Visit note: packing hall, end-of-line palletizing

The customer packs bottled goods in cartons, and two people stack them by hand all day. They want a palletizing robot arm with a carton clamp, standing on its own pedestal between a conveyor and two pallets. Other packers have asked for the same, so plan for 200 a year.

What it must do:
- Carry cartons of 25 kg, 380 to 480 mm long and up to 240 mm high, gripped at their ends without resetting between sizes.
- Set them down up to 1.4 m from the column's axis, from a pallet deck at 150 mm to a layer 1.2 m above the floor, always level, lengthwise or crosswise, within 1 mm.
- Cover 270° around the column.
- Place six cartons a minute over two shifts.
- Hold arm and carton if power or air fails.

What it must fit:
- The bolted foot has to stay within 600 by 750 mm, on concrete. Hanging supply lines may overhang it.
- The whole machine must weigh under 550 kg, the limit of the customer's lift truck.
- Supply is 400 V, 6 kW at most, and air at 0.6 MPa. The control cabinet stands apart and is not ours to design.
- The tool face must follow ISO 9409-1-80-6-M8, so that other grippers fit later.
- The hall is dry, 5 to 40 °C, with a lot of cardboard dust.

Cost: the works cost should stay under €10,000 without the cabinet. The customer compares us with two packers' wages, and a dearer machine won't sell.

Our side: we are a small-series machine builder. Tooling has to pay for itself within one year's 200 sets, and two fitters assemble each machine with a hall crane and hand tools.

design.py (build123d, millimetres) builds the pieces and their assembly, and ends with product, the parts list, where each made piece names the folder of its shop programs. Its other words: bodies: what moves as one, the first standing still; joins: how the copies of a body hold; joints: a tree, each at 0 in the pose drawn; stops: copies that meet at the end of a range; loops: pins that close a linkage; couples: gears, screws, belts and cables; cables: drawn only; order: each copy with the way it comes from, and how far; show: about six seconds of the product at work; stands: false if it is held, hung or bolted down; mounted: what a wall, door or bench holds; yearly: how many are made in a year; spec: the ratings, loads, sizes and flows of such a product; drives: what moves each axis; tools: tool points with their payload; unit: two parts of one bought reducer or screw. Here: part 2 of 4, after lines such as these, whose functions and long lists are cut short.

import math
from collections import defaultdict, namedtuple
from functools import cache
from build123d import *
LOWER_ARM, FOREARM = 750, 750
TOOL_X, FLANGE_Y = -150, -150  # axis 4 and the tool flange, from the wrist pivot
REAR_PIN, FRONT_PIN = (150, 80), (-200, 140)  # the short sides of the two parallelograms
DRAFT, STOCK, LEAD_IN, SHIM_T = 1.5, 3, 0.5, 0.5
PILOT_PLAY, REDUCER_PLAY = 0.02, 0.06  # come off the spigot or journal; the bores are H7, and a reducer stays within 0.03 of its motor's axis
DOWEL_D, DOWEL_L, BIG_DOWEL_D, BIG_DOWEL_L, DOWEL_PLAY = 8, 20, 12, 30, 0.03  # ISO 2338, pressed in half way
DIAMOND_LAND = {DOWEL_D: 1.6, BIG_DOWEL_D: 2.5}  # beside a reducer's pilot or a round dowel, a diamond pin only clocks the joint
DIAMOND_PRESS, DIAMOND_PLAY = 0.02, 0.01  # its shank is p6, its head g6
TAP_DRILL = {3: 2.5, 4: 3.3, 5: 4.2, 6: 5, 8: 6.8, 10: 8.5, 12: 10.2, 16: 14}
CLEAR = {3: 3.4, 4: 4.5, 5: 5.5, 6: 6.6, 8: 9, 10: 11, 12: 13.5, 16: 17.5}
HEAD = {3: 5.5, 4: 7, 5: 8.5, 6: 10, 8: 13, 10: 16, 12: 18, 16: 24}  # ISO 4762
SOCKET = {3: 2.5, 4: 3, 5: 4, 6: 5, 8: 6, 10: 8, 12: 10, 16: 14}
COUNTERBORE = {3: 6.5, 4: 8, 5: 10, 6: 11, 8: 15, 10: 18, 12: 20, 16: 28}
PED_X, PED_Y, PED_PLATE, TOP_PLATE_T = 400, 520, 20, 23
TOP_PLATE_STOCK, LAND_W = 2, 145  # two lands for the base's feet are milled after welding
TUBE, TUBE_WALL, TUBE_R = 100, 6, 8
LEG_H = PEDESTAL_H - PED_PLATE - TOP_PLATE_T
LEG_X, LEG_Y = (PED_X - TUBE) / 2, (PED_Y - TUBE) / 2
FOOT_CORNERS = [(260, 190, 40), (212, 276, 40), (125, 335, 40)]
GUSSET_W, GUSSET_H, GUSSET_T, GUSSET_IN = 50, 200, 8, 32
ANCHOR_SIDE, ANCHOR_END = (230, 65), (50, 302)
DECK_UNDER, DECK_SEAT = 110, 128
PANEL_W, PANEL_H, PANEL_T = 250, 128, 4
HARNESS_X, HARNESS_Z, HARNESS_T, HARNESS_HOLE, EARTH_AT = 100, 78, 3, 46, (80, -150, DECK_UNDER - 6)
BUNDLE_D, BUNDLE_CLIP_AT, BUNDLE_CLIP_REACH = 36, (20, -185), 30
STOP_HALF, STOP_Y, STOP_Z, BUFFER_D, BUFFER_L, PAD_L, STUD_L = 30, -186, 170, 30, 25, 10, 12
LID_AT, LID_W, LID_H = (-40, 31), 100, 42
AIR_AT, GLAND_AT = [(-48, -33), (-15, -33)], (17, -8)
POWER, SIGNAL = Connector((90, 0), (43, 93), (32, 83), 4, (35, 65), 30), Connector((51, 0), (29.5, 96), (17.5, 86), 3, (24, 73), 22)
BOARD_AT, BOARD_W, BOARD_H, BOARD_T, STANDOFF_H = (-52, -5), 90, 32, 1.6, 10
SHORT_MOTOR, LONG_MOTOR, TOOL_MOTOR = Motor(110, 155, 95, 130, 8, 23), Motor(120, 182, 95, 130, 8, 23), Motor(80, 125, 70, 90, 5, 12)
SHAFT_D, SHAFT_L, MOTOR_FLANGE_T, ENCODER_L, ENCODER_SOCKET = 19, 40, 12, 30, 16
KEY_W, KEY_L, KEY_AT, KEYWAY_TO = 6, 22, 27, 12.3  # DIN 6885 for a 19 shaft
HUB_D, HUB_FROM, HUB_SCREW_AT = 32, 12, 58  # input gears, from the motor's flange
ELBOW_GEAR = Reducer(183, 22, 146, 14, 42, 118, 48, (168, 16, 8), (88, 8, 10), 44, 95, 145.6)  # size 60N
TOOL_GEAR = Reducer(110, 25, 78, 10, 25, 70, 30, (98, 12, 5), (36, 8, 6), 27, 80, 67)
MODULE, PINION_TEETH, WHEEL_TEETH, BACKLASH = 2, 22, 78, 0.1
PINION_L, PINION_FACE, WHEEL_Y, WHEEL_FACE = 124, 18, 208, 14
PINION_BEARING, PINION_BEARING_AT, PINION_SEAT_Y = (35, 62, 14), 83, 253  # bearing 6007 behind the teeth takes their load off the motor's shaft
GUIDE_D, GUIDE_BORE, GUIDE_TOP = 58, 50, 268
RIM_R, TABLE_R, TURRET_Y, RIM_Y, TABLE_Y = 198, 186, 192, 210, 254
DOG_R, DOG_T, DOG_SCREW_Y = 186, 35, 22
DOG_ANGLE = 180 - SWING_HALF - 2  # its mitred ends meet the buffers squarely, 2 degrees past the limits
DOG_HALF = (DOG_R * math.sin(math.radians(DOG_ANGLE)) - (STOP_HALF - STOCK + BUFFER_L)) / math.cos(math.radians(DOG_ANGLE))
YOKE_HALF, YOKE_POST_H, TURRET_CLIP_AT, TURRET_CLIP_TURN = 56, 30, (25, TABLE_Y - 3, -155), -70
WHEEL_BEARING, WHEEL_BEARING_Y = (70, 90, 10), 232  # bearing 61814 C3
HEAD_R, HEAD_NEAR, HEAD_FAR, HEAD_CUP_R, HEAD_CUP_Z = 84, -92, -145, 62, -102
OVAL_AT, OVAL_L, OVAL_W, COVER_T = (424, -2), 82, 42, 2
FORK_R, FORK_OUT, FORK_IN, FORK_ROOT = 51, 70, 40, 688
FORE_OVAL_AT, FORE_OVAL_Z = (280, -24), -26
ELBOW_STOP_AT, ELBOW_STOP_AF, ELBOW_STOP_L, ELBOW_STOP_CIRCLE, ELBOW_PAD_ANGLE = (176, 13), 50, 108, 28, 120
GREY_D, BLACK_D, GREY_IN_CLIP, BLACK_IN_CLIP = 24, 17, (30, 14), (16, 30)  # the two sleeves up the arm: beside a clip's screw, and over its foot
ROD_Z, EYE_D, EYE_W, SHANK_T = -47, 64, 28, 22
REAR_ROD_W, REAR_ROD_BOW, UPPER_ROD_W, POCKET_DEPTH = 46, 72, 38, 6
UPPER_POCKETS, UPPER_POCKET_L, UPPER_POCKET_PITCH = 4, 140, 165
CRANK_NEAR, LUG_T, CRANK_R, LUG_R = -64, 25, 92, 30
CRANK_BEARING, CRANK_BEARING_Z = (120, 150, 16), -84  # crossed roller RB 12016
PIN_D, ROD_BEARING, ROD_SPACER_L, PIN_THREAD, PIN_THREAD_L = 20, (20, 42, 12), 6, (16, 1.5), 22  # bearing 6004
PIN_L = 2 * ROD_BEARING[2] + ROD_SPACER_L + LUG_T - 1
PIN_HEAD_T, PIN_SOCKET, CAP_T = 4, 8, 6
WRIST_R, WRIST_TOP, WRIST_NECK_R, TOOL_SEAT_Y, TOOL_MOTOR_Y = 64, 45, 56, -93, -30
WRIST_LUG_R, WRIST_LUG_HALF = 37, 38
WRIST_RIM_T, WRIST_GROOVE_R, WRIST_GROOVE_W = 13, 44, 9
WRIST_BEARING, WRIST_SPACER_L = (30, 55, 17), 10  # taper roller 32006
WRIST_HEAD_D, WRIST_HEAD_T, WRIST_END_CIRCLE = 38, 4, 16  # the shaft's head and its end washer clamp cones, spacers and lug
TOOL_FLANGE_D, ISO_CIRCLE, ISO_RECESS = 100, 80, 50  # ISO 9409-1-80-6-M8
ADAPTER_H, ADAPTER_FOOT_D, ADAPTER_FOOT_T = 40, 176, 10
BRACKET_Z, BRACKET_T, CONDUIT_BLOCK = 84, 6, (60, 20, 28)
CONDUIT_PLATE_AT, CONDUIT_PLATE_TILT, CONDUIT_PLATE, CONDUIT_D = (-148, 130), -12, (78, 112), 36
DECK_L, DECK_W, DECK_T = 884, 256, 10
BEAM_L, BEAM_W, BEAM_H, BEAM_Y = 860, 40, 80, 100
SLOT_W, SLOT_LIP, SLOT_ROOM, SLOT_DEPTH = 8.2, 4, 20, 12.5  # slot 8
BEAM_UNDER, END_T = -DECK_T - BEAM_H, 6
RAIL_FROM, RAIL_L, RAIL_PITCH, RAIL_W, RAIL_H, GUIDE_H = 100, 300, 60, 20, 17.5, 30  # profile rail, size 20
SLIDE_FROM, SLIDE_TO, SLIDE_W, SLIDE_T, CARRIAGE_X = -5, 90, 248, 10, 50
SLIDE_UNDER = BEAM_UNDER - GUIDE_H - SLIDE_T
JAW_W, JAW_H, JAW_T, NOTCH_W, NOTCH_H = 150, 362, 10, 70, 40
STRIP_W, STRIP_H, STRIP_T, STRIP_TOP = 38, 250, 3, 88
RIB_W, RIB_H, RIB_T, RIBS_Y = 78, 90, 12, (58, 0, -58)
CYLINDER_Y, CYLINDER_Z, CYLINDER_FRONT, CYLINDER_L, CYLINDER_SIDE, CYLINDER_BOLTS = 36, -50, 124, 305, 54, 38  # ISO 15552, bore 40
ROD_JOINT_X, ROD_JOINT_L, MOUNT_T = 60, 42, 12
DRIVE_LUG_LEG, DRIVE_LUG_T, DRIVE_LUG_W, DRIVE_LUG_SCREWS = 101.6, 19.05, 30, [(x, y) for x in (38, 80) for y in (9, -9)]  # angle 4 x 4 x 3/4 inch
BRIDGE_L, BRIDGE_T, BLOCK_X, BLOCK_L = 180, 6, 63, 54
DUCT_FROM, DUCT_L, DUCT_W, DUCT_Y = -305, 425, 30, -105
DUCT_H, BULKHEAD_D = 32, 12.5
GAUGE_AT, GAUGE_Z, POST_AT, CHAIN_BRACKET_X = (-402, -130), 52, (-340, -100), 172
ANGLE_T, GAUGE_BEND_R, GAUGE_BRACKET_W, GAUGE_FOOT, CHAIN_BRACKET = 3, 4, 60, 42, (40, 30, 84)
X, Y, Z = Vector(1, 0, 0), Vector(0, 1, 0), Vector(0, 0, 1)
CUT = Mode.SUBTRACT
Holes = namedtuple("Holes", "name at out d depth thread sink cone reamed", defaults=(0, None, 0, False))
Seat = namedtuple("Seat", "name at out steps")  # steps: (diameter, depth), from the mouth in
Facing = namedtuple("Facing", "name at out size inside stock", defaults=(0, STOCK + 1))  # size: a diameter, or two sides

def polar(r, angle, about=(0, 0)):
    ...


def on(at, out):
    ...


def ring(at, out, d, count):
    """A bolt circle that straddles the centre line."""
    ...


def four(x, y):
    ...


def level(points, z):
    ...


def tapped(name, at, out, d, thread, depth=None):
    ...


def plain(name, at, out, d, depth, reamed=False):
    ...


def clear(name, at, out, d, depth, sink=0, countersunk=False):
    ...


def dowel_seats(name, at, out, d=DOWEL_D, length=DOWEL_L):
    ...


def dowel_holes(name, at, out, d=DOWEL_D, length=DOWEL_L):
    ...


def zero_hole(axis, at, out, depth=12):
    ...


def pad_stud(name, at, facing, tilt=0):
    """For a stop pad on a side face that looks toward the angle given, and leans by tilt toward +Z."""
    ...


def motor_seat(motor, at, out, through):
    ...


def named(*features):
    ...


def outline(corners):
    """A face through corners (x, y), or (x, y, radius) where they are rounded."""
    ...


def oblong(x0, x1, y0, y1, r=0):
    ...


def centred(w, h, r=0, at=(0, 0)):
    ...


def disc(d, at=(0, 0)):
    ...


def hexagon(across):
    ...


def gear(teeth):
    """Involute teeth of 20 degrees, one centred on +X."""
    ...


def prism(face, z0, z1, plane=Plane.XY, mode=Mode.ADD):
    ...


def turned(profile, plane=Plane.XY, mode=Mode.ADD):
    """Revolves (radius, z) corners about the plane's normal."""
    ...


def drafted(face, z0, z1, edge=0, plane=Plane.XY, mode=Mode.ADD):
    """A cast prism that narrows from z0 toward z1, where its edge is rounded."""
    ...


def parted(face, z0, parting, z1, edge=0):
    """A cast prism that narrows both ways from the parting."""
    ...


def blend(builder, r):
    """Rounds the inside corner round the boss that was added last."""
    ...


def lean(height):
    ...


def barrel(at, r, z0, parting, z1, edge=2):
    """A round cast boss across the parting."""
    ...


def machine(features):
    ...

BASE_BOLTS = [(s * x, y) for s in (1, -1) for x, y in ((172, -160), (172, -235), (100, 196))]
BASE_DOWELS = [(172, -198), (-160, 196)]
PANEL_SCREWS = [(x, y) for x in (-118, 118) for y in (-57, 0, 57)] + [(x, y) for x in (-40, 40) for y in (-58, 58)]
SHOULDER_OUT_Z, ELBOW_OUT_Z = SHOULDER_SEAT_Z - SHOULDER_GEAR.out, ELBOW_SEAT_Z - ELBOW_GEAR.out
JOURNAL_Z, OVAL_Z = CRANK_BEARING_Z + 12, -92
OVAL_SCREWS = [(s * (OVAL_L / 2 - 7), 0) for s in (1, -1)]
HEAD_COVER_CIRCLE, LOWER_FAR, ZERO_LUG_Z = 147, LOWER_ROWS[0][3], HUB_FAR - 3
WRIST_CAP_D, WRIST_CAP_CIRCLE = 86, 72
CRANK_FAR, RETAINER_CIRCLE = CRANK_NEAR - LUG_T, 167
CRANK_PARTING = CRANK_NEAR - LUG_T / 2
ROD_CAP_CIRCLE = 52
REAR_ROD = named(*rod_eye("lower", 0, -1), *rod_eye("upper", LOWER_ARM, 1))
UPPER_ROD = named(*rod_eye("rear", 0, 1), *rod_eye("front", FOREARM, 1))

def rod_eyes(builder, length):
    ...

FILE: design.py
@cache
def rear_rod_skin():
    r = (LOWER_ARM**2 / 4 + REAR_ROD_BOW**2) / (2 * REAR_ROD_BOW)
    centre, span = (LOWER_ARM / 2, r - REAR_ROD_BOW), math.degrees(math.asin(LOWER_ARM / 2 / r))
    w, t, half = REAR_ROD_W / 2, SHANK_T / 2, REAR_ROD_W / 2 - 10

    def along_bow(section, a0, a1, mode=Mode.ADD):
        revolve(Pos(*centre, 0) * Rot(0, 0, a0 - 90) * Plane.XZ.location * Pos(r, 0) * outline(section), Axis((*centre, 0), Z), a1 - a0, mode=mode)

    with BuildPart() as part:
        along_bow([(w, 0), (w - lean(t), t, 3), (lean(t) - w, t, 3), (-w, 0), (lean(t) - w, -t, 3), (w - lean(t), -t, 3)], -span, span)
        rod_eyes(part, LOWER_ARM)
        for ends in ((4.5 - span, -2.5), (2.5, span - 4.5)):
            for s in (1, -1):
                floor, mouth = s * (t - POCKET_DEPTH), s * (t + 1)
                along_bow([(half, mouth), (half - 1, floor, 3), (1 - half, floor, 3), (-half, mouth)], *ends, CUT)
                for a in ends:
                    turned([(0, mouth), (half - 0.2, mouth), (half - 1.2, floor, 3), (0, floor)], Plane((*polar(r, a - 90, centre), 0)), CUT)
        for a in (2.9 - span, 0, span - 2.9):  # dimples
            turned([(0, t + 1), (9, t + 1), (7, t - 2, 2), (0, t - 2)], Plane((*polar(r, a - 90, centre), 0)), CUT)
    return part.part


@cache
def upper_rod_skin():
    with BuildPart() as part:
        parted(oblong(0, FOREARM, -UPPER_ROD_W / 2, UPPER_ROD_W / 2, 6), -SHANK_T / 2, 0, SHANK_T / 2, 3)
        rod_eyes(part, FOREARM)
        for k in range(UPPER_POCKETS):
            pocket = centred(UPPER_POCKET_L, UPPER_ROD_W - 18, 6, (FOREARM / 2 + (k - (UPPER_POCKETS - 1) / 2) * UPPER_POCKET_PITCH, 0))
            for s in (1, -1):
                drafted(pocket, s * (SHANK_T / 2 + 1), s * (SHANK_T / 2 - POCKET_DEPTH), 3, mode=CUT)
    return part.part


@cache
def make_rear_rod():
    with BuildPart() as part:
        add(rear_rod_skin())
        machine(REAR_ROD)
    return part.part


@cache
def make_upper_rod():
    with BuildPart() as part:
        add(upper_rod_skin())
        machine(UPPER_ROD)
    return part.part


# ================================================================ wrist housing
BRACKET_SCREWS = [(TOOL_X + s * 16, 31) for s in (1, -1)]
WRIST = named(
    Facing("reducer face", Vector(TOOL_X, TOOL_SEAT_Y, 0), -Y, 2 * WRIST_NECK_R + 6),
    Seat("reducer pilot", Vector(TOOL_X, TOOL_SEAT_Y, 0), -Y, [(TOOL_GEAR.body, 13)]),
    tapped("reducer screws", ring((TOOL_X, TOOL_SEAT_Y, 0), -Y, *TOOL_GEAR.case_circle[:2]), -Y, 5, WRIST_RIM_T + 1, WRIST_RIM_T + 1),
    zero_hole("tool", (TOOL_X - WRIST_NECK_R - 1, TOOL_SEAT_Y + WRIST_RIM_T / 2, 0), -X, 9),
    Facing("motor face", Vector(TOOL_X, TOOL_MOTOR_Y, 0), Y, (TOOL_MOTOR.side + 2, TOOL_MOTOR.side + 2, 10), stock=8),
    *motor_seat(TOOL_MOTOR, (TOOL_X, TOOL_MOTOR_Y, 0), Y, 32),
    *(Facing(f"lug, {side} face", Vector(0, 0, s * WRIST_LUG_HALF), s * Z, 58) for side, s in (("near", 1), ("far", -1))),
    Seat("shaft bore", Vector(0, 0, -WRIST_LUG_HALF), -Z, [(WRIST_BEARING[0], 2 * WRIST_LUG_HALF + 1)]),
    Facing("horn, near face", Vector(*FRONT_PIN, CRANK_NEAR), Z, 2 * LUG_R + 6),
    Facing("horn, far face", Vector(*FRONT_PIN, CRANK_FAR), -Z, 2 * LUG_R + 6),
    Seat("horn pin bore", Vector(*FRONT_PIN, CRANK_FAR), -Z, [(PIN_D, LUG_T + 1)]),
    Facing("bracket pad", Vector(TOOL_X, 31, BRACKET_Z), Z, 66),
    tapped("bracket screws", level(BRACKET_SCREWS, BRACKET_Z), Z, 6, 14),
    Holes("grease ports", [Vector(TOOL_X + s * 16, -63, -55) for s in (1, -1)], -Z, 6, 27, 17, (13, 6)),
    plain("drain", [(TOOL_X, TOOL_MOTOR_Y + 6, WRIST_R)], Z, 5, 16),
)


@cache
def wrist_housing_skin():
    rim = TOOL_SEAT_Y + WRIST_RIM_T
    groove = [(WRIST_NECK_R + 1, rim - 0.5, 2), (WRIST_GROOVE_R, rim + 0.5, 2), (WRIST_GROOVE_R, rim + WRIST_GROOVE_W - 1, 2), (WRIST_NECK_R - 1, rim + WRIST_GROOVE_W, 2)]
    with BuildPart() as part:
        turned([(0, TOOL_SEAT_Y - STOCK), (WRIST_NECK_R + 1, TOOL_SEAT_Y - STOCK), *groove, (WRIST_NECK_R - 1, -60, 10), (WRIST_R, -42, 20), (WRIST_R, WRIST_TOP, 3), (0, WRIST_TOP)], on((TOOL_X, 0, 0), Y))
        parted(outline([(TOOL_X, -62, 6), (WRIST_LUG_R, -WRIST_LUG_R + 4, 34), (WRIST_LUG_R, WRIST_LUG_R, 34), (-60, 30, 80), (TOOL_X, WRIST_TOP - 2, 6)]), 2 - WRIST_LUG_HALF, 0, WRIST_LUG_HALF - 2, 4)
        blend(part, 5)
        barrel((0, 0), 27, -WRIST_LUG_HALF - STOCK, 0, WRIST_LUG_HALF + STOCK)
        blend(part, 2)
        drafted(oblong(TOOL_X - 44, TOOL_X + 22, -30, WRIST_TOP - 4, 14), -20, CRANK_FAR + 5, 4)  # root of the horn
        blend(part, 5)
        drafted(outline([(TOOL_X - 42, -24, 12), (TOOL_X + 18, -24, 12), (TOOL_X + 18, 50, 40), (FRONT_PIN[0] + 20, FRONT_PIN[1] + 12, 8), (FRONT_PIN[0] - 16, FRONT_PIN[1] - 8, 8), (TOOL_X - 42, 85, 40)]), CRANK_NEAR - 2, CRANK_FAR + 3, 3)
        drafted(disc(2 * LUG_R + 4, FRONT_PIN), CRANK_NEAR + STOCK, CRANK_FAR - STOCK, 2)
        blend(part, 2)
        drafted(centred(56, 22, 8, (TOOL_X, 31)), 50, BRACKET_Z + STOCK, 2)
        blend(part, 3)
    return part.part


@cache
def wrist_housing_room():  # motor well and grease room
    with BuildPart() as part:
        turned([(0, TOOL_SEAT_Y - 10), (36, TOOL_SEAT_Y - 10), (35, TOOL_MOTOR_Y - 30, 5), (16, TOOL_MOTOR_Y - 30), (16, TOOL_MOTOR_Y + STOCK), (55, TOOL_MOTOR_Y + STOCK, 3), (56, WRIST_TOP + 10), (0, WRIST_TOP + 10)], on((TOOL_X, 0, 0), Y))
        drafted(oblong(-25, 19, -24, 24, 10), TOOL_X + 30, -30, 5, Plane.YZ)
        add(wrist_window())
    return part.part


def wrist_window():  # in the underside of the lug
    with BuildPart() as part:
        parted(oblong(-76, -40, -75, -12, 8), -17, 0, 17, 6)
    return part.part


def wrist_shaft_way():  # cored
    with BuildPart() as part:
        barrel((0, 0), WRIST_BEARING[0] / 2 - 2.5, -WRIST_LUG_HALF - 25, 0, WRIST_LUG_HALF + 25)
    return part.part


@cache
def make_wrist_housing():
    with BuildPart() as part:
        add(wrist_housing_skin())
        add([wrist_housing_room(), wrist_shaft_way()], mode=CUT)
        machine(WRIST)
    return part.part


# ================================================================ pedestal
ANCHORS = four(*ANCHOR_SIDE) + four(*ANCHOR_END)
TOP_PLATE_DRAINS = four(85, 95) + four(85, 35)  # under the base; they also take the screws of the mill's fixture
FOOT_PLATE = named(plain("anchors", level(ANCHORS, PED_PLATE), Z, 18, PED_PLATE), plain("leg drains", level(four(LEG_X, LEG_Y), PED_PLATE), Z, 10, PED_PLATE))
TOP_PLATE = named(
    *(Facing(f"land under the {name} foot", Vector(0, s * (PED_Y - LAND_W) / 2, TOP_PLATE_T), Z, (PED_X, LAND_W), stock=TOP_PLATE_STOCK) for name, s in (("front", 1), ("rear", -1))),
    tapped("base screws", level(BASE_BOLTS, 0), -Z, 16, TOP_PLATE_T + TOP_PLATE_STOCK, TOP_PLATE_T + TOP_PLATE_STOCK),
    plain("drains", level(TOP_PLATE_DRAINS, 0), -Z, 6, TOP_PLATE_T + TOP_PLATE_STOCK),
    dowel_seats("base dowels", level(BASE_DOWELS, TOP_PLATE_T), Z, BIG_DOWEL_D, BIG_DOWEL_L),
)
LONG_RAIL_L, SHORT_RAIL_L = PED_Y - 2 * TUBE, PED_X - 2 * TUBE
RAIL_VENT = named(plain("vent", [(0, -TUBE / 2, 0)], -Y, 5, TUBE_WALL))


def make_foot_plate():
    quarter = FOOT_CORNERS + [(-x, y, r) for x, y, r in FOOT_CORNERS[::-1]]
    with BuildPart() as part:
        prism(outline(quarter + [(-x, -y, r) for x, y, r in quarter]), 0, PED_PLATE)
        machine(FOOT_PLATE)
    return part.part


def make_top_plate():
    with BuildPart() as part:
        prism(centred(PED_X, PED_Y, TUBE_R), 0, TOP_PLATE_T + TOP_PLATE_STOCK)
        machine(TOP_PLATE)
    return part.part


def square_tube(length, features):
    with BuildPart() as part:
        with BuildSketch():
            RectangleRounded(TUBE, TUBE, TUBE_R)
            RectangleRounded(TUBE - 2 * TUBE_WALL, TUBE - 2 * TUBE_WALL, TUBE_R - TUBE_WALL, mode=CUT)
        extrude(amount=length / 2, both=True)
        machine(features)
    return part.part


def make_leg():
    return square_tube(LEG_H, {})


def make_long_rail():
    return square_tube(LONG_RAIL_L, RAIL_VENT)


def make_short_rail():
    return square_tube(SHORT_RAIL_L, RAIL_VENT)


def make_gusset():
    with BuildPart() as part:
        prism(outline([(10, 0), (GUSSET_W, 0), (GUSSET_W, 8), (8, GUSSET_H), (0, GUSSET_H), (0, 10)]), 0, GUSSET_T)
    return part.part


# ================================================================ turned pieces: half sections (radius, z)
def stepped(*steps, c=LEAD_IN):
    """One side of a half section from (diameter, z0, z1) steps, with a chamfer at each end; a negative chamfer is a bore's."""
    points = [(d / 2, z) for d, z0, z1 in steps for z in (z0, z1)]
    (r0, z0), (r1, z1) = points[0], points[-1]
    start = [(r0 - c, z0), (r0, z0 + abs(c))] if r0 else [(0, z0)]
    end = [(r1, z1 - abs(c)), (r1 - c, z1)] if r1 else [(0, z1)]
    return start + points[1:-1] + end


def half_section(outside, inside=None, c=LEAD_IN):
    return stepped(*outside, c=c) + stepped(*(inside or [(0, outside[0][1], outside[-1][2])]), c=-c)[::-1]


def lathe_piece(section, features=None):
    with BuildPart() as part:
        turned(section)
        machine(features or {})
    return part.part


TOOL_OUT_Y = TOOL_SEAT_Y - TOOL_GEAR.out
TOOL_FLANGE_T = TOOL_OUT_Y - FLANGE_Y
CRANK_SHIM_TOP = CRANK_BEARING_Z + CRANK_BEARING[2] + SHIM_T
ELBOW_SPIGOT, RETAINER_SPIGOT = CRANK_SHIM_TOP - JOURNAL_Z, CRANK_NEAR - CRANK_SHIM_TOP
ELBOW_SPACER_L = ELBOW_OUT_Z - CRANK_SHIM_TOP
WRIST_BEARING_Z = WRIST_LUG_HALF + WRIST_SPACER_L
WRIST_CAP_SPIGOT = FORK_OUT - WRIST_BEARING_Z - WRIST_BEARING[2] - SHIM_T
GUIDE_TUBE = half_section([(GUIDE_D + 8, -5, 0), (GUIDE_D + 0.08, 0, DECK_SEAT - DECK_UNDER), (GUIDE_D - 0.04, DECK_SEAT - DECK_UNDER + 2, GUIDE_TOP - DECK_UNDER)], [(GUIDE_BORE, -5, GUIDE_TOP - DECK_UNDER)], 1)
ROD_PIN = half_section([(26, -PIN_HEAD_T, 0), (PIN_D - 0.01, 0, PIN_L), (PIN_THREAD[0] - 2.4, PIN_L, PIN_L + 3), (PIN_THREAD[0], PIN_L + 3, PIN_L + PIN_THREAD_L)], c=1)
ROD_PIN_HOLES = named(plain("pilot of the socket", [(0, 0, -PIN_HEAD_T)], -Z, PIN_SOCKET + 0.2, PIN_SOCKET + 3))
ROD_SPACER = half_section([(26, 0, ROD_SPACER_L)], [(PIN_D + 0.2, 0, ROD_SPACER_L)], 0.3)
ROD_CAP = half_section([(ROD_BEARING[1] - 0.1, -1, 0), (EYE_D - 3, 0, CAP_T)], [(36, -1, 4), (0, 4, CAP_T)], 0.3)
ROD_CAP_HOLES = named(clear("screws", ring((0, 0, CAP_T), Z, ROD_CAP_CIRCLE, 6), Z, 3, CAP_T, sink=3))
RETAINER = half_section([(CRANK_BEARING[1] - 0.1, -RETAINER_SPIGOT, 0), (2 * CRANK_R - 4, 0, CAP_T)], [(CRANK_BEARING[1] - 10, -RETAINER_SPIGOT, CAP_T)])
RETAINER_HOLES = named(clear("screws", ring((0, 0, CAP_T), Z, RETAINER_CIRCLE, 8), Z, 5, CAP_T))
ELBOW_SPACER = half_section([(CRANK_BEARING[0] - PILOT_PLAY, -ELBOW_SPIGOT, 0), (CRANK_BEARING[0] + 8, 0, ELBOW_SPACER_L + 4)], [(50, -ELBOW_SPIGOT, ELBOW_SPACER_L), (ELBOW_GEAR.carrier, ELBOW_SPACER_L, ELBOW_SPACER_L + 4)])
ELBOW_SPACER_HOLES = named(
    clear("screws", ring((0, 0, -ELBOW_SPIGOT), -Z, *ELBOW_GEAR.out_circle[:2]), -Z, 10, ELBOW_SPACER_L + ELBOW_SPIGOT),
    plain("dowels", [(ELBOW_GEAR.dowel_r, 0, -ELBOW_SPIGOT)], -Z, DOWEL_D + DOWEL_PLAY, ELBOW_SPACER_L + ELBOW_SPIGOT, reamed=True),
)
WRIST_STACK = WRIST_BEARING_Z + WRIST_BEARING[2]
WRIST_SHAFT = half_section([(WRIST_HEAD_D, -WRIST_STACK - WRIST_HEAD_T, -WRIST_STACK), (WRIST_BEARING[0] - 0.01, -WRIST_STACK, WRIST_STACK - 1)], c=1)  # g6, pushed in by hand
WRIST_SHAFT_HOLES = named(tapped("end screws", ring((0, 0, WRIST_STACK - 1), Z, WRIST_END_CIRCLE, 3), Z, 6, 13))
WRIST_SPACER = half_section([(40, 0, WRIST_SPACER_L)], [(WRIST_BEARING[0] + 0.1, 0, WRIST_SPACER_L)])
WRIST_CAP = half_section([(WRIST_BEARING[1] - 0.1, -WRIST_CAP_SPIGOT, 0), (WRIST_CAP_D, 0, CAP_T + 1)], [(48, -WRIST_CAP_SPIGOT, 4), (0, 4, CAP_T + 1)])
WRIST_CAP_HOLES = named(clear("screws", ring((0, 0, CAP_T + 1), Z, WRIST_CAP_CIRCLE, 6), Z, 4, CAP_T + 1, sink=4))
TOOL_FLANGE = half_section([(TOOL_FLANGE_D, 0, TOOL_FLANGE_T + 3)], [(ISO_RECESS, 0, 6), (20, 6, TOOL_FLANGE_T), (TOOL_GEAR.carrier, TOOL_FLANGE_T, TOOL_FLANGE_T + 3)], 1)
TOOL_FLANGE_HOLES = named(
    clear("reducer screws", ring((0, 0, 6), -Z, *TOOL_GEAR.out_circle[:2]), -Z, 6, TOOL_FLANGE_T - 6, sink=7),
    tapped("tool screws", ring((0, 0, 0), -Z, ISO_CIRCLE, 6), -Z, 8, 16),
    dowel_seats("dowel", [(ISO_CIRCLE / 2, 0, 0)], -Z),
    dowel_holes("reducer dowel", [(TOOL_GEAR.dowel_r, 0, TOOL_FLANGE_T)], Z),
    zero_hole("tool", (-TOOL_FLANGE_D / 2, 0, TOOL_FLANGE_T - 8), -X, 9),  # a gauge with two pins, the lower one 7 longer, sets it under the housing's
)
ADAPTER = half_section([(ADAPTER_FOOT_D, 0, ADAPTER_FOOT_T), (TOOL_FLANGE_D + 10, ADAPTER_FOOT_T, ADAPTER_H), (ISO_RECESS - 0.04, ADAPTER_H, ADAPTER_H + 5)], [(36, 0, ADAPTER_H + 5)], 1)
ADAPTER_CIRCLE = ADAPTER_FOOT_D - 20  # on its diagonals a straight driver passes the wrist
ADAPTER_DOWELS = [(s * ADAPTER_CIRCLE / 2, 0) for s in (1, -1)]
ADAPTER_HOLES = named(
    clear("flange screws", ring((0, 0, 0), -Z, ISO_CIRCLE, 6), -Z, 8, ADAPTER_H, sink=18),
    clear("deck screws", ring((0, 0, ADAPTER_FOOT_T), Z, ADAPTER_CIRCLE, 4), Z, 8, ADAPTER_FOOT_T),
    plain("deck dowels", level(ADAPTER_DOWELS, 0), -Z, DOWEL_D + DOWEL_PLAY, ADAPTER_FOOT_T, reamed=True),
    plain("dowel", [(ISO_CIRCLE / 2, 0, 0)], -Z, DOWEL_D + DOWEL_PLAY, ADAPTER_H, reamed=True),
)
TEETH_FROM, PINION_JOURNAL = PINION_L - PINION_FACE, (PINION_BEARING[0] + 0.01, PINION_BEARING_AT, PINION_BEARING_AT + PINION_BEARING[2])  # k5
KEYWAY_END = SHAFT_L - 4.5
PINION_HOLES = named(plain("chip hole at the keyway's end", [(HUB_D / 2, 0, KEYWAY_END)], X, 8, 9))


def pinion_section(stock=0):
    """stock: what is left on the journal's radius for grinding."""
    d, z0, z1 = PINION_JOURNAL
    outside = [(HUB_D, HUB_FROM, z0 - 4), (d + 2 * stock, z0, z1), (MODULE * (PINION_TEETH - 2.7), z1, TEETH_FROM), (MODULE * (PINION_TEETH + 2), TEETH_FROM, PINION_L)]
    return half_section(outside, [(SHAFT_D + 0.02, HUB_FROM, SHAFT_L), (CLEAR[6], SHAFT_L, HUB_SCREW_AT), (COUNTERBORE[6], HUB_SCREW_AT, PINION_L)])


def make_guide_tube():
    return lathe_piece(GUIDE_TUBE)


def make_rod_pin():
    with BuildPart() as part:
        turned(ROD_PIN)
        machine(ROD_PIN_HOLES)
        pilot = ROD_PIN_HOLES["pilot of the socket"]
        floor = pilot.depth - PIN_HEAD_T
        turned([(0, floor), (pilot.d / 2, floor), (0, floor + 0.3 * pilot.d)], mode=CUT)  # the drill's point
        prism(hexagon(PIN_SOCKET + 0.1), -PIN_HEAD_T, PIN_SOCKET - PIN_HEAD_T, mode=CUT)  # a key holds the pin while its nut is tightened
    return part.part


def make_rod_spacer():
    return lathe_piece(ROD_SPACER)


def make_rod_cap():
    return lathe_piece(ROD_CAP, ROD_CAP_HOLES)


def make_bearing_retainer():
    return lathe_piece(RETAINER, RETAINER_HOLES)


def make_elbow_spacer():
    return lathe_piece(ELBOW_SPACER, ELBOW_SPACER_HOLES)


def make_wrist_shaft():
    return lathe_piece(WRIST_SHAFT, WRIST_SHAFT_HOLES)


def make_wrist_spacer():
    return lathe_piece(WRIST_SPACER)


def make_wrist_cap():
    return lathe_piece(WRIST_CAP, WRIST_CAP_HOLES)


def make_tool_flange():
    return lathe_piece(TOOL_FLANGE, TOOL_FLANGE_HOLES)


def make_clamp_adapter():
    return lathe_piece(ADAPTER, ADAPTER_HOLES)


def make_swing_pinion():
    with BuildPart() as part:
        turned(pinion_section())
        prism(gear(PINION_TEETH), 0, PINION_L, mode=Mode.INTERSECT)
        prism(oblong(0, KEYWAY_TO, -KEY_W / 2, KEY_W / 2), 0, KEYWAY_END, mode=CUT)
        machine(PINION_HOLES)
    return part.part


# ================================================================ covers and brackets
def shifted(points, by):
    return [(x + by[0], y + by[1]) for x, y in points]


def socket_screws(connector):
    return four(connector.fixing[0] / 2, connector.fixing[1] / 2)


LID_SCREWS, BATTERY_SCREWS, BATTERY_PLUG_X = [(s * (LID_W / 2 - 6), 0) for s in (1, -1)], [(s * 30, 0) for s in (1, -1)], 20
BOARD_SCREWS = four(BOARD_W / 2 - 4.5, BOARD_H / 2 - 4.5)
CONNECTOR_PLATE = named(
    clear("screws", level(PANEL_SCREWS, PANEL_T), Z, 5, PANEL_T),
    tapped("lid screws", level(shifted(LID_SCREWS, LID_AT), PANEL_T), Z, 4, PANEL_T, PANEL_T),
    *(tapped(f"{name} socket screws", level(shifted(socket_screws(c), c.at), PANEL_T), Z, c.screw, PANEL_T, PANEL_T) for name, c in (("power", POWER), ("signal", SIGNAL))),
    plain("air fittings", level(AIR_AT, PANEL_T), Z, BULKHEAD_D, PANEL_T),
    plain("gland", level([GLAND_AT], PANEL_T), Z, 25.5, PANEL_T),
    plain("stand-offs", level(shifted(BOARD_SCREWS, BOARD_AT), PANEL_T), Z, 4.2, PANEL_T),
)
BATTERY_LID = named(clear("screws", level(LID_SCREWS, COVER_T), Z, 4, COVER_T), clear("battery screws", level(BATTERY_SCREWS, COVER_T), Z, 3, COVER_T))
OVAL_COVER = named(clear("screws", level(OVAL_SCREWS, COVER_T), Z, 4, COVER_T))
HEAD_COVER = named(clear("screws", ring((0, 0, COVER_T), Z, HEAD_COVER_CIRCLE, 6), Z, 4, COVER_T), clear("clip screw", [(0, -GREY_IN_CLIP[0], COVER_T)], Z, 6, COVER_T))
SWING_DOG = named(clear("screws", [(0, s * DOG_SCREW_Y, 0) for s in (1, -1)], -Z, 10, DOG_T, sink=10), plain("dowel", [(0, 0, 0)], -Z, BIG_DOWEL_D + DOWEL_PLAY, DOG_T, reamed=True))
ELBOW_STOP = named(
    clear("screws", ring((0, 0, -ELBOW_STOP_L), -Z, ELBOW_STOP_CIRCLE, 3), -Z, 10, ELBOW_STOP_L),
    *(pad_stud(f"{name} pad", (*polar(ELBOW_STOP_AF / 2, a), z), a) for name, a, z in (("rising", -ELBOW_PAD_ANGLE, CRANK_PARTING - FORE_OVAL_Z), ("folding", ELBOW_PAD_ANGLE, BUFFER_D / 2 - ELBOW_STOP_L))),
)
WRIST_WASHER = named(clear("screws", ring((0, 0, WRIST_HEAD_T), Z, WRIST_END_CIRCLE, 3), Z, 6, WRIST_HEAD_T))
PLATE_SCREWS, TAG_HOLE = four(22, 32), (35, 85)
ON_CONDUIT_PLATE = Pos(*CONDUIT_PLATE_AT, 0) * Rot(0, 0, CONDUIT_PLATE_TILT)
FITTING_AT, FITTING_SCREWS = (-22, 14), [(s * 20, 40) for s in (1, -1)]
WRIST_BRACKET = named(
    clear("screws", level(BRACKET_SCREWS, BRACKET_T), Z, 6, BRACKET_T),
    tapped("plate and fitting screws", [(ON_CONDUIT_PLATE * Pos(*p, BRACKET_T)).position for p in PLATE_SCREWS[2:]] + level(shifted(FITTING_SCREWS, FITTING_AT), BRACKET_T), Z, 5, BRACKET_T, BRACKET_T),
)
CONDUIT_BLOCK_HOLES = named(clear("screws", [(x, 0, 0) for x, _ in PLATE_SCREWS[2:]], -Z, 5, CONDUIT_BLOCK[2]))
HARNESS_PLATE = named(clear("screws", [(s * HARNESS_X, 0, 0) for s in (1, -1)], -Z, 6, HARNESS_T), clear("clip screw", level([BUNDLE_CLIP_AT], 0), -Z, 6, HARNESS_T))
HARNESS_YOKE = named(clear("screws", [(0, s * YOKE_HALF, HARNESS_T) for s in (1, -1)], Z, 6, HARNESS_T))
CONDUIT_PLATE_HOLES = named(clear("clamp screws", level(PLATE_SCREWS[:2], BRACKET_T), Z, 5, BRACKET_T), clear("bracket screws", level(PLATE_SCREWS[2:], BRACKET_T), Z, 5, BRACKET_T))


def flat_piece(face, thickness, features=None, windows=()):
    with BuildPart() as part:
        prism(face, 0, thickness)
        for window in windows:
            prism(window, 0, thickness, mode=CUT)
        machine(features or {})
    return part.part


def angle_piece(length, foot, leg, t, features):
    with BuildPart() as part:
        prism(outline([(0, 0), (foot, 0), (foot, t), (t, t), (t, leg), (0, leg)]), -length / 2, length / 2, Plane.YZ)
        machine(features)
    return part.part


def make_connector_plate():
    return flat_piece(centred(PANEL_W, PANEL_H, 4), PANEL_T, CONNECTOR_PLATE, [centred(LID_W - 24, LID_H - 16, 3, LID_AT), *(centred(*c.cut_out, 2, c.at) for c in (POWER, SIGNAL))])


def make_battery_lid():
    return flat_piece(centred(LID_W, LID_H, 4), COVER_T, BATTERY_LID)


def make_oval_cover():
    return flat_piece(centred(OVAL_L, OVAL_W, OVAL_W / 2), COVER_T, OVAL_COVER)


def make_head_cover():
    return flat_piece(disc(2 * HEAD_R - 6), COVER_T, HEAD_COVER)


def make_swing_dog():
    mitre = math.tan(math.radians(DOG_ANGLE))
    return flat_piece(outline([(x, s * (DOG_HALF - x * mitre)) for x, s in four(DOG_T / 2, 1)]), DOG_T, SWING_DOG)


def make_elbow_stop():
    with BuildPart() as part:
        prism(Rot(0, 0, 30) * hexagon(ELBOW_STOP_AF), -ELBOW_STOP_L, 0)
        machine(ELBOW_STOP)
    return part.part


def make_wrist_washer():
    return flat_piece(disc(WRIST_HEAD_D), WRIST_HEAD_T, WRIST_WASHER)


def make_wrist_bracket():
    return flat_piece(outline([(-184, 19, 6), (-124, 19, 12), (-104, -4, 14), (14, -4, 6), (14, 63, 6), (-88, 60, 50), (-122, 106, 6), (-188, 116, 6)]), BRACKET_T, WRIST_BRACKET)


def make_conduit_block():  # holds the conduit clear of the forearm
    return flat_piece(centred(*CONDUIT_BLOCK[:2]), CONDUIT_BLOCK[2], CONDUIT_BLOCK_HOLES)

def make_harness_plate():
    (x, y), w, h = BUNDLE_CLIP_AT, HARNESS_X + 12, HARNESS_HOLE / 2 + 17
    tongue = [(x - 40, -h, 10), (x - 14, y - 14, 8), (x + 44, y - 14, 8), (x + 44, -h, 10)]
    return flat_piece(outline([(w, -h, 12), (w, h, 12), (-w, h, 12), (-w, -h, 12), *tongue]), HARNESS_T, HARNESS_PLATE, [disc(HARNESS_HOLE)])


def make_harness_yoke():  # turns with the turret, and holds the leads clear of the guide tube's rim
    w, h = HARNESS_HOLE / 2 + 8, YOKE_HALF + 10
    side = [(9, -h, 6), (w, -20, 20), (w, 20, 20), (9, h, 6)]
    return flat_piece(outline(side + [(-x, -y, r) for x, y, r in side]), HARNESS_T, HARNESS_YOKE, [disc(HARNESS_HOLE)])


def make_conduit_plate():
    return flat_piece(centred(*CONDUIT_PLATE, 3), BRACKET_T, CONDUIT_PLATE_HOLES)


def make_inspection_tag():
    return flat_piece(outline([(0, 0, 3), (112, 0, 3), (138, 100, 3), (26, 100, 3)]), 1, windows=[disc(2.2, TAG_HOLE)])


def make_backup_board():
    return flat_piece(centred(BOARD_W, BOARD_H), BOARD_T, windows=[disc(3.2, at) for at in BOARD_SCREWS])


# ================================================================ carton clamp
def both_ends(points):
    """Points, and the same turned end for end."""
    return points + [(-x, -y) for x, y in points]


BEAM_SCREWS = [p for x in (80, 240, 387, 417) for p in four(x, BEAM_Y)]
DUCT_SCREWS = [(x, y) for x, y in BEAM_SCREWS if y < 0 and DUCT_FROM < x < DUCT_FROM + DUCT_L]
GAUGE_SCREWS = [(x, y) for x, y in BEAM_SCREWS if y < 0 and x < DUCT_FROM]
MOUNT_X = (CYLINDER_FRONT, CYLINDER_FRONT - CYLINDER_L - MOUNT_T)
MOUNT_TOP = -DECK_T - CYLINDER_Z
POST_SCREWS = [(s * 22, 0) for s in (1, -1)]
CHAIN_SCREWS = [(s * 11, 20) for s in (1, -1)]
CHAIN_BRACKET_AT = (CHAIN_BRACKET_X, -DECK_W / 2 - ANGLE_T)
DECK = named(
    clear("beam screws", level(BEAM_SCREWS, DECK_T), Z, 6, DECK_T),
    clear("mount screws", level([(x + MOUNT_T / 2, CYLINDER_Y + s * 9) for x in MOUNT_X for s in (1, -1)], DECK_T), Z, 6, DECK_T),
    tapped("adapter screws", ring((0, 0, DECK_T), Z, ADAPTER_CIRCLE, 4), Z, 8, DECK_T, DECK_T),
    dowel_seats("adapter dowels", level(ADAPTER_DOWELS, DECK_T), Z),
    tapped("post and bracket screws", level(shifted(POST_SCREWS, POST_AT) + shifted(CHAIN_SCREWS, CHAIN_BRACKET_AT), DECK_T), Z, 5, DECK_T, DECK_T),
)
BEAM_CORES = [(0, s * BEAM_H / 4) for s in (1, -1)]
BEAM = named(*(tapped(f"{end} end", [(s * BEAM_L / 2, *core) for core in BEAM_CORES], s * X, 8, 20) for end, s in (("right", 1), ("left", -1))))
END_PLATE = named(clear("screws", level(four(BEAM_Y, BEAM_H / 4), END_T), Z, 8, END_T))
RIB_TOP_SCREWS, RIB_SIDE_SCREWS = (16, 40), (28, 50, 72)
JAW_BLOCK_SCREWS = (SLIDE_FROM + 13, SLIDE_TO - 11)
JAW_BLOCK = named(clear("screws", [(x, 0, 0) for x in JAW_BLOCK_SCREWS], -Z, 6, GUIDE_H))
SLIDE = named(
    clear("block screws", [(x, s * BEAM_Y, 0) for x in JAW_BLOCK_SCREWS for s in (1, -1)], -Z, 6, SLIDE_T),
    clear("carriage screws", level([p for s in (1, -1) for p in shifted(four(18, 16), (CARRIAGE_X, s * BEAM_Y))], 0), -Z, 5, SLIDE_T),
    clear("jaw and rib screws", level([(JAW_T / 2, s * 22) for s in (1, -1)] + [(JAW_T + x, y) for x in RIB_TOP_SCREWS for y in RIBS_Y], SLIDE_T), Z, 6, SLIDE_T),
    clear("lug screws", level(shifted(DRIVE_LUG_SCREWS, (0, CYLINDER_Y)), 0), -Z, 6, SLIDE_T),
)
JAW = named(
    clear("rib screws", level([(x, -y) for x in RIBS_Y for y in RIB_SIDE_SCREWS], 0), -Z, 6, JAW_T, countersunk=True),
    tapped("slide screws", [(s * 22, 0, JAW_T / 2) for s in (1, -1)], Y, 6, 13),
)
RIB = named(tapped("slide screws", [(x, 0, RIB_T / 2) for x in RIB_TOP_SCREWS], Y, 6, 13), tapped("jaw screws", [(0, -y, RIB_T / 2) for y in RIB_SIDE_SCREWS], -X, 6, 13))
MOUNT = named(clear("cylinder screws", level(four(CYLINDER_BOLTS / 2, CYLINDER_BOLTS / 2), MOUNT_T), Z, 6, MOUNT_T), tapped("deck screws", [(s * 9, MOUNT_TOP, MOUNT_T / 2) for s in (1, -1)], Y, 6, 13))
DRIVE_LUG_X = ROD_JOINT_X + ROD_JOINT_L + DRIVE_LUG_T  # its heel, from the jaw
DRIVE_LUG = named(
    clear("rod joint", [(0, 0, CYLINDER_Z - SLIDE_UNDER - SLIDE_T)], -Y, 12, DRIVE_LUG_T),
    tapped("slide screws", [(y, DRIVE_LUG_X - x, 0) for x, y in DRIVE_LUG_SCREWS], -Z, 6, DRIVE_LUG_T, DRIVE_LUG_T),
)
VALVE_SCREWS, SENSOR_AT, SENSOR_SCREWS = [(s * 30, 0) for s in (1, -1)], (-20, -62), [(s * 22, 0) for s in (1, -1)]
SENSOR_LEAD_AT = (45, -62)
BRIDGE = named(
    clear("screws", level(four(BLOCK_X, BEAM_Y), 0), -Z, 6, BRIDGE_T),
    clear("valve screws", level(VALVE_SCREWS, 0), -Z, 4, BRIDGE_T),
    tapped("sensor screws", level(shifted(SENSOR_SCREWS, SENSOR_AT), 0), -Z, 4, BRIDGE_T, BRIDGE_T),
)
BRIDGE_BLOCK = named(clear("screw", [(0, 0, GUIDE_H)], Z, 6, GUIDE_H))
DUCT_SECTION = [(s * y, z) for s in (1, -1) for y, z in [(DUCT_W / 2, 0), (DUCT_W / 2, DUCT_H), (DUCT_W / 2 - ANGLE_T, DUCT_H), (DUCT_W / 2 - ANGLE_T, ANGLE_T)][::s]]
DUCT = named(clear("screws", [(x, y - DUCT_Y, 0) for x, y in DUCT_SCREWS], -Z, 6, ANGLE_T))
CHAIN_BRACKET_HOLES = named(clear("screws", level(CHAIN_SCREWS, 0), -Z, 5, ANGLE_T))


def beam_section():
    """A 40 x 80 profile with six slots: its outline and its hollows."""
    notch = [(SLOT_W / 2, 0), (SLOT_W / 2, SLOT_LIP), (SLOT_ROOM / 2 + 1, SLOT_LIP), (SLOT_ROOM / 2 + 1, 7.2), (5.7, SLOT_DEPTH)]
    notch = [(-a, b) for a, b in notch] + notch[::-1]
    w, h = BEAM_W / 2, BEAM_H / 2
    half = [(w - 2, -h), (w, 2 - h), *((w - b, y + a) for y in (-h / 2, h / 2) for a, b in notch), (w, h - 2), (w - 2, h), *((-a, h - b) for a, b in notch)]
    middle = [(w - 2.2, -6.8), (w - 2.2, 6.8), (11.4, 6.8), (4, 14.2), (-4, 14.2), (-11.4, 6.8)]
    corners = [shifted(four(2.2, 2.2), at) for at in four(w - 4.5, h - 4.5)]
    return both_ends(half), [both_ends(middle), *corners]


def make_beam():
    edge, hollows = beam_section()
    with BuildPart() as part:
        prism(outline(edge), -BEAM_L / 2, BEAM_L / 2, Plane.YZ)
        for hollow in [*map(outline, hollows), *(disc(TAP_DRILL[8], at) for at in BEAM_CORES)]:
            prism(hollow, -BEAM_L / 2, BEAM_L / 2, Plane.YZ, CUT)
        machine(BEAM)
    return part.part


def make_deck():
    return flat_piece(centred(DECK_L, DECK_W, 12), DECK_T, DECK, [centred(210, 150, 15, (s * 310, 0)) for s in (1, -1)] + [centred(100, 72, 12, (s * 140, -39)) for s in (1, -1)] + [disc(110)])


def make_end_plate():
    w, h = BEAM_Y + BEAM_W / 2, BEAM_H / 2
    return flat_piece(outline([(w, h, 2), (-w, h, 2), (-w, -h - 22, 20), (-w + 46, -h - 22, 15), (-w + 66, -h + 10, 15), (w - 66, -h + 10, 15), (w - 46, -h - 22, 15), (w, -h - 22, 20)]), END_T, END_PLATE)


def make_slide_plate():
    return flat_piece(oblong(SLIDE_FROM, SLIDE_TO, -SLIDE_W / 2, SLIDE_W / 2, 5), SLIDE_T, SLIDE)


def make_jaw():
    side = [(NOTCH_W / 2, NOTCH_H - JAW_H, 5), (NOTCH_W / 2, -JAW_H, 4), (JAW_W / 2, -JAW_H, 4), (JAW_W / 2, 0, 0)]
    return flat_piece(outline(side + [(-x, y, r) for x, y, r in side[::-1]]), JAW_T, JAW, [centred(12, 44, 6, (0, NOTCH_H - JAW_H + 34))])


def make_jaw_rib():
    return flat_piece(outline([(0, 0), (0, -RIB_H), (14, -RIB_H, 3), (RIB_W, -10, 3), (RIB_W, 0)]), RIB_T, RIB)


def make_jaw_strip():
    return flat_piece(centred(STRIP_W, STRIP_H, 2), STRIP_T)


def make_cylinder_mount():
    return flat_piece(oblong(-29, 29, -29, MOUNT_TOP, 2), MOUNT_T, MOUNT, [disc(35.5)])


def make_drive_lug():
    return angle_piece(DRIVE_LUG_W, DRIVE_LUG_LEG, DRIVE_LUG_LEG, DRIVE_LUG_T, DRIVE_LUG)


def make_bridge():
    return flat_piece(centred(BRIDGE_L, SLIDE_W, 5), BRIDGE_T, BRIDGE, [disc(12, SENSOR_LEAD_AT)])


def make_jaw_block():
    return flat_piece(oblong(SLIDE_FROM, SLIDE_TO, -BEAM_W / 2, BEAM_W / 2), GUIDE_H, JAW_BLOCK)


def make_bridge_block():
    return flat_piece(centred(BLOCK_L, BEAM_W), GUIDE_H, BRIDGE_BLOCK)


def make_duct():
    with BuildPart() as part:
        prism(outline(DUCT_SECTION), DUCT_FROM, DUCT_FROM + DUCT_L, Plane.YZ)
        machine(DUCT)
    return part.part


def make_chain_bracket():
    return angle_piece(*CHAIN_BRACKET, ANGLE_T, CHAIN_BRACKET_HOLES)


def make_gauge_bracket():
    t, r, top = ANGLE_T, GAUGE_BEND_R, GAUGE_Z + GAUGE_BRACKET_W / 2
    w = GAUGE_BRACKET_W / 2
    with BuildPart() as part:
        prism(outline([(0, 0, r + t), (GAUGE_FOOT, 0), (GAUGE_FOOT, t), (t, t, r), (t, top), (0, top)]), -w, w, Plane.YZ)
        prism(outline([(-w, 0), (w, 0), (w, top, w), (-w, top, w)]), -GAUGE_FOOT, 0, Plane.XZ, Mode.INTERSECT)
        prism(disc(BULKHEAD_D, (0, GAUGE_Z)), -t, 0, Plane.XZ, CUT)
        for x, y in GAUGE_SCREWS:
            prism(disc(CLEAR[6], (x - GAUGE_AT[0], y - GAUGE_AT[1])), 0, t, mode=CUT)
    return part.part


# ================================================================ bought drives
def sockets(motor):
    """Where the power and the encoder socket stand on a motor."""
    return [Vector(motor.side / 2, 0, ENCODER_L + motor.power_socket / 2 + 3 - motor.length), Vector(motor.side * 0.36, 0, 14 - motor.length)]


def socket_threads(motor):
    return zip(sockets(motor), (motor.power_socket, ENCODER_SOCKET))


def motor_case(motor):
    """Flange, stator and end cap of a servo motor; its shaft points along +Z."""
    back, cap = ENCODER_L - motor.length, motor.side * 0.36
    with BuildPart() as part:
        prism(centred(motor.side, motor.side, 10), back, 0)
        fillet(part.faces().sort_by(Axis.Z)[0].edges(), 3)
        for p in ring((0, 0, 0), Z, motor.circle + 8, 4):
            prism(disc(HEAD[motor.screw] + 12, (p.X, p.Y)), back, -MOTOR_FLANGE_T, mode=CUT)
        turned([(0, back), (0, -motor.length - 3), (cap / 2, -motor.length - 3, 1.5), (cap / 2 + 1, -motor.length), (cap - 2, -motor.length, 6), (cap + 2, back)])
        turned(half_section([(motor.spigot - PILOT_PLAY, -1, 5)]))
        for p, d in socket_threads(motor):
            turned(half_section([(d, -6, 12)]), on(p, X))
        r = motor.side * 0.28
        turned([(0, 6), (SHAFT_D / 2 + 0.03, 6), (SHAFT_D / 2 + 0.03, -16), (r + 0.5, -16), (r + 0.5, back + 8), (SHAFT_D / 2 + 0.03, back + 8), (SHAFT_D / 2 + 0.03, back), (21, back), (21, 4 - motor.length), (0, 4 - motor.length)], mode=CUT)
        machine(named(clear("screws", ring((0, 0, 0), Z, motor.circle, 4), Z, motor.screw, MOTOR_FLANGE_T)))
    return part.part


def motor_rotor(motor):
    back = ENCODER_L - motor.length
    with BuildPart() as part:
        turned(half_section([(8, back - 14, back + 1), (SHAFT_D, back + 1, back + 34), (motor.side * 0.56, back + 34, -16.1), (SHAFT_D, -16.1, SHAFT_L)]))
        add(make_key(), mode=CUT)
        machine(named(tapped("end screw", [(0, 0, SHAFT_L)], Z, 6, 16)))
    return part.part


def motor_brake(motor):
    z = ENCODER_L - motor.length + 8
    return lathe_piece(half_section([(motor.side * 0.56, z, z + 17), (motor.side * 0.44, z + 17, z + 21), (motor.side * 0.56, z + 21, z + 25.9)], [(SHAFT_D + 0.2, z, z + 25.9)]))


def motor_encoder(motor):
    z = ENCODER_L - motor.length
    return lathe_piece(half_section([(38, z - 20, z)], [(0, z - 20, z - 15), (8.1, z - 15, z)]))


def make_key():
    with BuildPart() as part:
        prism(centred(KEY_W, KEY_L, KEY_W / 2, (0, KEY_AT)), SHAFT_D / 2 - 3.5, SHAFT_D / 2 + 2.5, Plane.YZ)
    return part.part


def motor_plug(d):
    return lathe_piece(half_section([(d + 5, 2, 16), (d + 2, 16, 30)], [(d, 2, 12), (0, 12, 30)], 1))


def case_holes(gear_unit):
    """The cases are screwed through, the tool reducer's in counterbores."""
    d, count, thread = gear_unit.case_circle
    return clear("case screws", ring((0, 0, gear_unit.flange), Z, d, count), Z, thread, gear_unit.flange, sink=5.5 * (gear_unit is TOOL_GEAR))


def carrier_holes(gear_unit):
    d, count, thread = gear_unit.out_circle
    return tapped("carrier screws", ring((0, 0, gear_unit.out), Z, d, count), Z, thread, 2 * thread + 2)


def carrier_dowel(gear_unit):
    return dowel_seats("dowel", [(gear_unit.dowel_r, 0, gear_unit.out)], Z)


def main_bearing(gear_unit, play):
    """The carrier's outside, with the ridge between its two angular contact bearings."""
    r = (gear_unit.carrier - REDUCER_PLAY) / 2 + play
    return [(r, -gear_unit.nose), (r, 6 - play), (r + 3, 6 - play), (r + 3, gear_unit.tail - 6 + play), (r, gear_unit.tail - 6 + play), (r, gear_unit.out)]


def reducer_case(g):
    with BuildPart() as part:
        turned(half_section([(g.body - REDUCER_PLAY, -g.nose, 0), (g.outside, 0, g.flange)] + [(g.body, g.flange, g.tail)] * (g.tail > g.flange)))
        turned([(0, -g.nose), *main_bearing(g, 0.04), (0, g.out)], mode=CUT)
        turned([(g.body / 2 + 2.2, 0), (g.body / 2 + 4.8, 0), (g.body / 2 + 4.8, 1.6), (g.body / 2 + 2.2, 1.6)], mode=CUT)  # O-ring groove
        machine(named(case_holes(g)))
    return part.part


def reducer_carrier(g):
    bore = [(11, g.out - 2), (11, -g.nose)] if g.input else [(GUIDE_D / 2 + 3, 34), (43, 34), (43, -g.nose)]
    with BuildPart() as part:
        turned([*main_bearing(g, 0), *([(0, g.out), (0, g.out - 2)] if g.input else [(GUIDE_D / 2 + 3, g.out)]), *bore])
        machine(named(carrier_holes(g), carrier_dowel(g)))
    return part.part


def input_gear(g):
    """A cone of 20 degrees leads the seal's lip onto the hub, as DIN 3760 asks."""
    with BuildPart() as part:
        turned(half_section([(HUB_D, HUB_FROM, SHAFT_L), (HUB_D - 4, SHAFT_L + 5.5, SHAFT_L + 6), (20, SHAFT_L + 6, g.input)], [(SHAFT_D + 0.02, HUB_FROM, SHAFT_L), (CLEAR[6], SHAFT_L, HUB_SCREW_AT), (COUNTERBORE[6], HUB_SCREW_AT, g.input)], 1))
        prism(oblong(0, KEYWAY_TO, -KEY_W / 2, KEY_W / 2), 0, SHAFT_L, mode=CUT)
    return part.part


def make_centre_gear():
    with BuildPart() as part:
        prism(gear(WHEEL_TEETH), WHEEL_Y, WHEEL_Y + WHEEL_FACE)
        turned(half_section([(85.9, TURRET_Y - 33.9, WHEEL_Y), (76, WHEEL_Y, WHEEL_BEARING_Y), (70.01, WHEEL_BEARING_Y, WHEEL_BEARING_Y + 9.5)]))
        prism(disc(GUIDE_D + 4), 0, TABLE_Y, mode=CUT)
    return part.part


# ================================================================ standard parts
def sleeve(bore, outside, width):
    return lathe_piece(half_section([(outside, 0, width)], [(bore, 0, width)], 0.3))


def inner_ring(bore, outside, width):
    return sleeve(bore, bore + round((outside - bore) * 0.32), width)


def outer_ring(bore, outside, width):
    return sleeve(bore + round((outside - bore) * 0.32) + 0.1, outside, width)


def lip_seal(bore, outside, width):
    r, big = bore / 2, outside / 2
    return lathe_piece([(big, 0), (big, width), (big - 1.5, width), (big - 1.5, 1.5), (r + 2.5, 1.5), (r + 2.5, width - 1), (r, width - 1), (r, width - 3), (r + 1, 0)])


def o_ring(gear_unit):
    with BuildPart() as part:
        Torus(gear_unit.body / 2 + 3.5, 1)
    return part.part


def screw(standard, d, length):
    tip, r = [(r := d / 2, 0.1 * d - length), (0.4 * d, -length), (0, -length)], d / 2
    top, head = {
        "ISO4762": (d, [(HEAD[d] / 2 - 0.1 * d, d), (HEAD[d] / 2, 0.9 * d), (HEAD[d] / 2, 0), (r, 0)]),
        "ISO7380": (0.55 * d, [(0.42 * d, 0.55 * d), (0.95 * d, 0.3 * d, 0.25 * d), (0.95 * d, 0), (r, 0)]),
        "ISO10642": (0, [(1.12 * d, 0), (r, -0.62 * d)]),
    }[standard]
    with BuildPart() as part:
        turned([(0, top), *head, *tip])
        prism(hexagon(SOCKET[d] if standard == "ISO4762" else round(d * 1.28) / 2), top - 0.45 * d, top, mode=CUT)
    return part.part


def nut(d, across, height):
    with BuildPart() as part:
        prism(hexagon(across), 0, height)
        turned([(d / 2, 0), (across / 2, 0), (across * 0.58, across / 16), (across * 0.58, height - across / 16), (across / 2, height), (d / 2, height)], mode=Mode.INTERSECT)
    return part.part


def make_anchor_bolt():
    with BuildPart() as part:
        prism(hexagon(24), 3, 16)
        turned(half_section([(16, -PED_PLATE, 0), (30, 0, 3), (16, 3, 22)]))
    return part.part


def slot_nut(d):
    with BuildPart() as part:
        prism(outline([(-3.9, -3), (3.9, -3), (3.9, 0), (8, 0), (8, 3), (5, 7), (-5, 7), (-8, 3), (-8, 0), (-3.9, 0)]), -10, 10, Plane.YZ)
        prism(disc(d), -3, 7, mode=CUT)
    return part.part


def make_grease_nipple():
    with BuildPart() as part:
        prism(hexagon(7), 0, 3)
        turned([(0, -6), (3, -6), (3, 3), (2, 5), (3.3, 7.5, 2), (1.8, 10), (0, 10)])
    return part.part


def buffer(length):
    return lathe_piece([(0, -STUD_L), (4, -STUD_L), (4, 0), (BUFFER_D / 2, 0), (BUFFER_D / 2, length, 2), (0, length)])


def dowel(d, length):
    return lathe_piece(half_section([(d, 0, length)], c=0.8))


def diamond_pin(d, length):  # its head is relieved along X
    land = DIAMOND_LAND[d] / 2
    tip = land + d / 2 * math.tan(math.radians(30))
    with BuildPart() as part:
        add(lathe_piece(half_section([(d + DIAMOND_PRESS, 0, length / 2), (d - DIAMOND_PLAY, length / 2, length)], c=0.8)))
        with BuildSketch(Plane.XY.offset(length / 2)):
            Circle(d)
            add(outline([(tip, 0), (land, d / 2), (-land, d / 2), (-tip, 0), (-land, -d / 2), (land, -d / 2)]), mode=CUT)
        extrude(amount=length / 2, mode=CUT)
    return part.part


def washer(bore, outside, thickness):
    return flat_piece(disc(outside), thickness, windows=[disc(bore)])


def make_lock_nut():
    with BuildPart() as part:
        add(nut(16, 24, 11))
        turned(half_section([(22, 10, 16)], [(16, 10, 16)], 1))
    return part.part


def make_guide_tube_ring():
    with BuildPart() as part:
        Torus(GUIDE_D / 2 + 1.75, 1.75)
    return part.part


def make_harness_bush():
    return lathe_piece(half_section([(HARNESS_HOLE + 0.4, -12, 0), (HARNESS_HOLE + 10, 0, 4)], [(BUNDLE_D, -12, 4)], 1))


def make_air_fitting():
    with BuildPart() as part:
        prism(hexagon(17), 0, 6)
        turned(half_section([(12, -16, 0), (15, 0, 22)]))
        prism(disc(8), -16, 22, mode=CUT)
    return part.part


def make_gland():
    with BuildPart() as part:
        prism(hexagon(30), 0, 6)
        turned([(9, -11), (12.5, -11), (12.5, 0), (14.5, 0), (14.5, 30, 5), (9, 30)])
        prism(disc(18.2), -11, 30, mode=CUT)
    return part.part


def socket(c):
    with BuildPart() as part:
        prism(centred(*c.flange, 4), 0, 4)
        prism(centred(c.flange[0] - 3, c.flange[1] - 20, 3), 4, 24)
        prism(centred(c.cut_out[0] - 2, c.cut_out[1] - 2, 2), -14, 0)
        machine(named(clear("screws", level(socket_screws(c), 4), Z, c.screw, 4)))
    return part.part


def hood(c):
    w, h = c.flange[0] - 1, c.flange[1] - 18
    with BuildPart() as part:
        loft([Pos(0, 0, z) * centred(*size, 4) for z, size in ((24, (w, h)), (62, (w, h - 4)), (82, (w - 2, 40)))], ruled=True)
        turned(half_section([(c.gland + 3, 81, 92), (c.gland, 92, 104)]))
        for s in (1, -1):  # locking levers
            prism(centred(w + 2, 4, 1, (0, s * h / 2)), 24, 42)
    return part.part


def make_battery():
    with BuildPart() as part:
        prism(centred(70, 21, 4), -20, 0)
        prism(centred(10, 7, 1, (BATTERY_PLUG_X, 0)), -28, -20)  # its plug comes out with the lid
        machine(named(tapped("screws", level(BATTERY_SCREWS, 0), Z, 3, 8)))
    return part.part


def make_grommet():
    return lathe_piece(half_section([(12.2, -BRIDGE_T - 1, 0), (17, 0, 2)], [(7, -BRIDGE_T - 1, 2)]))
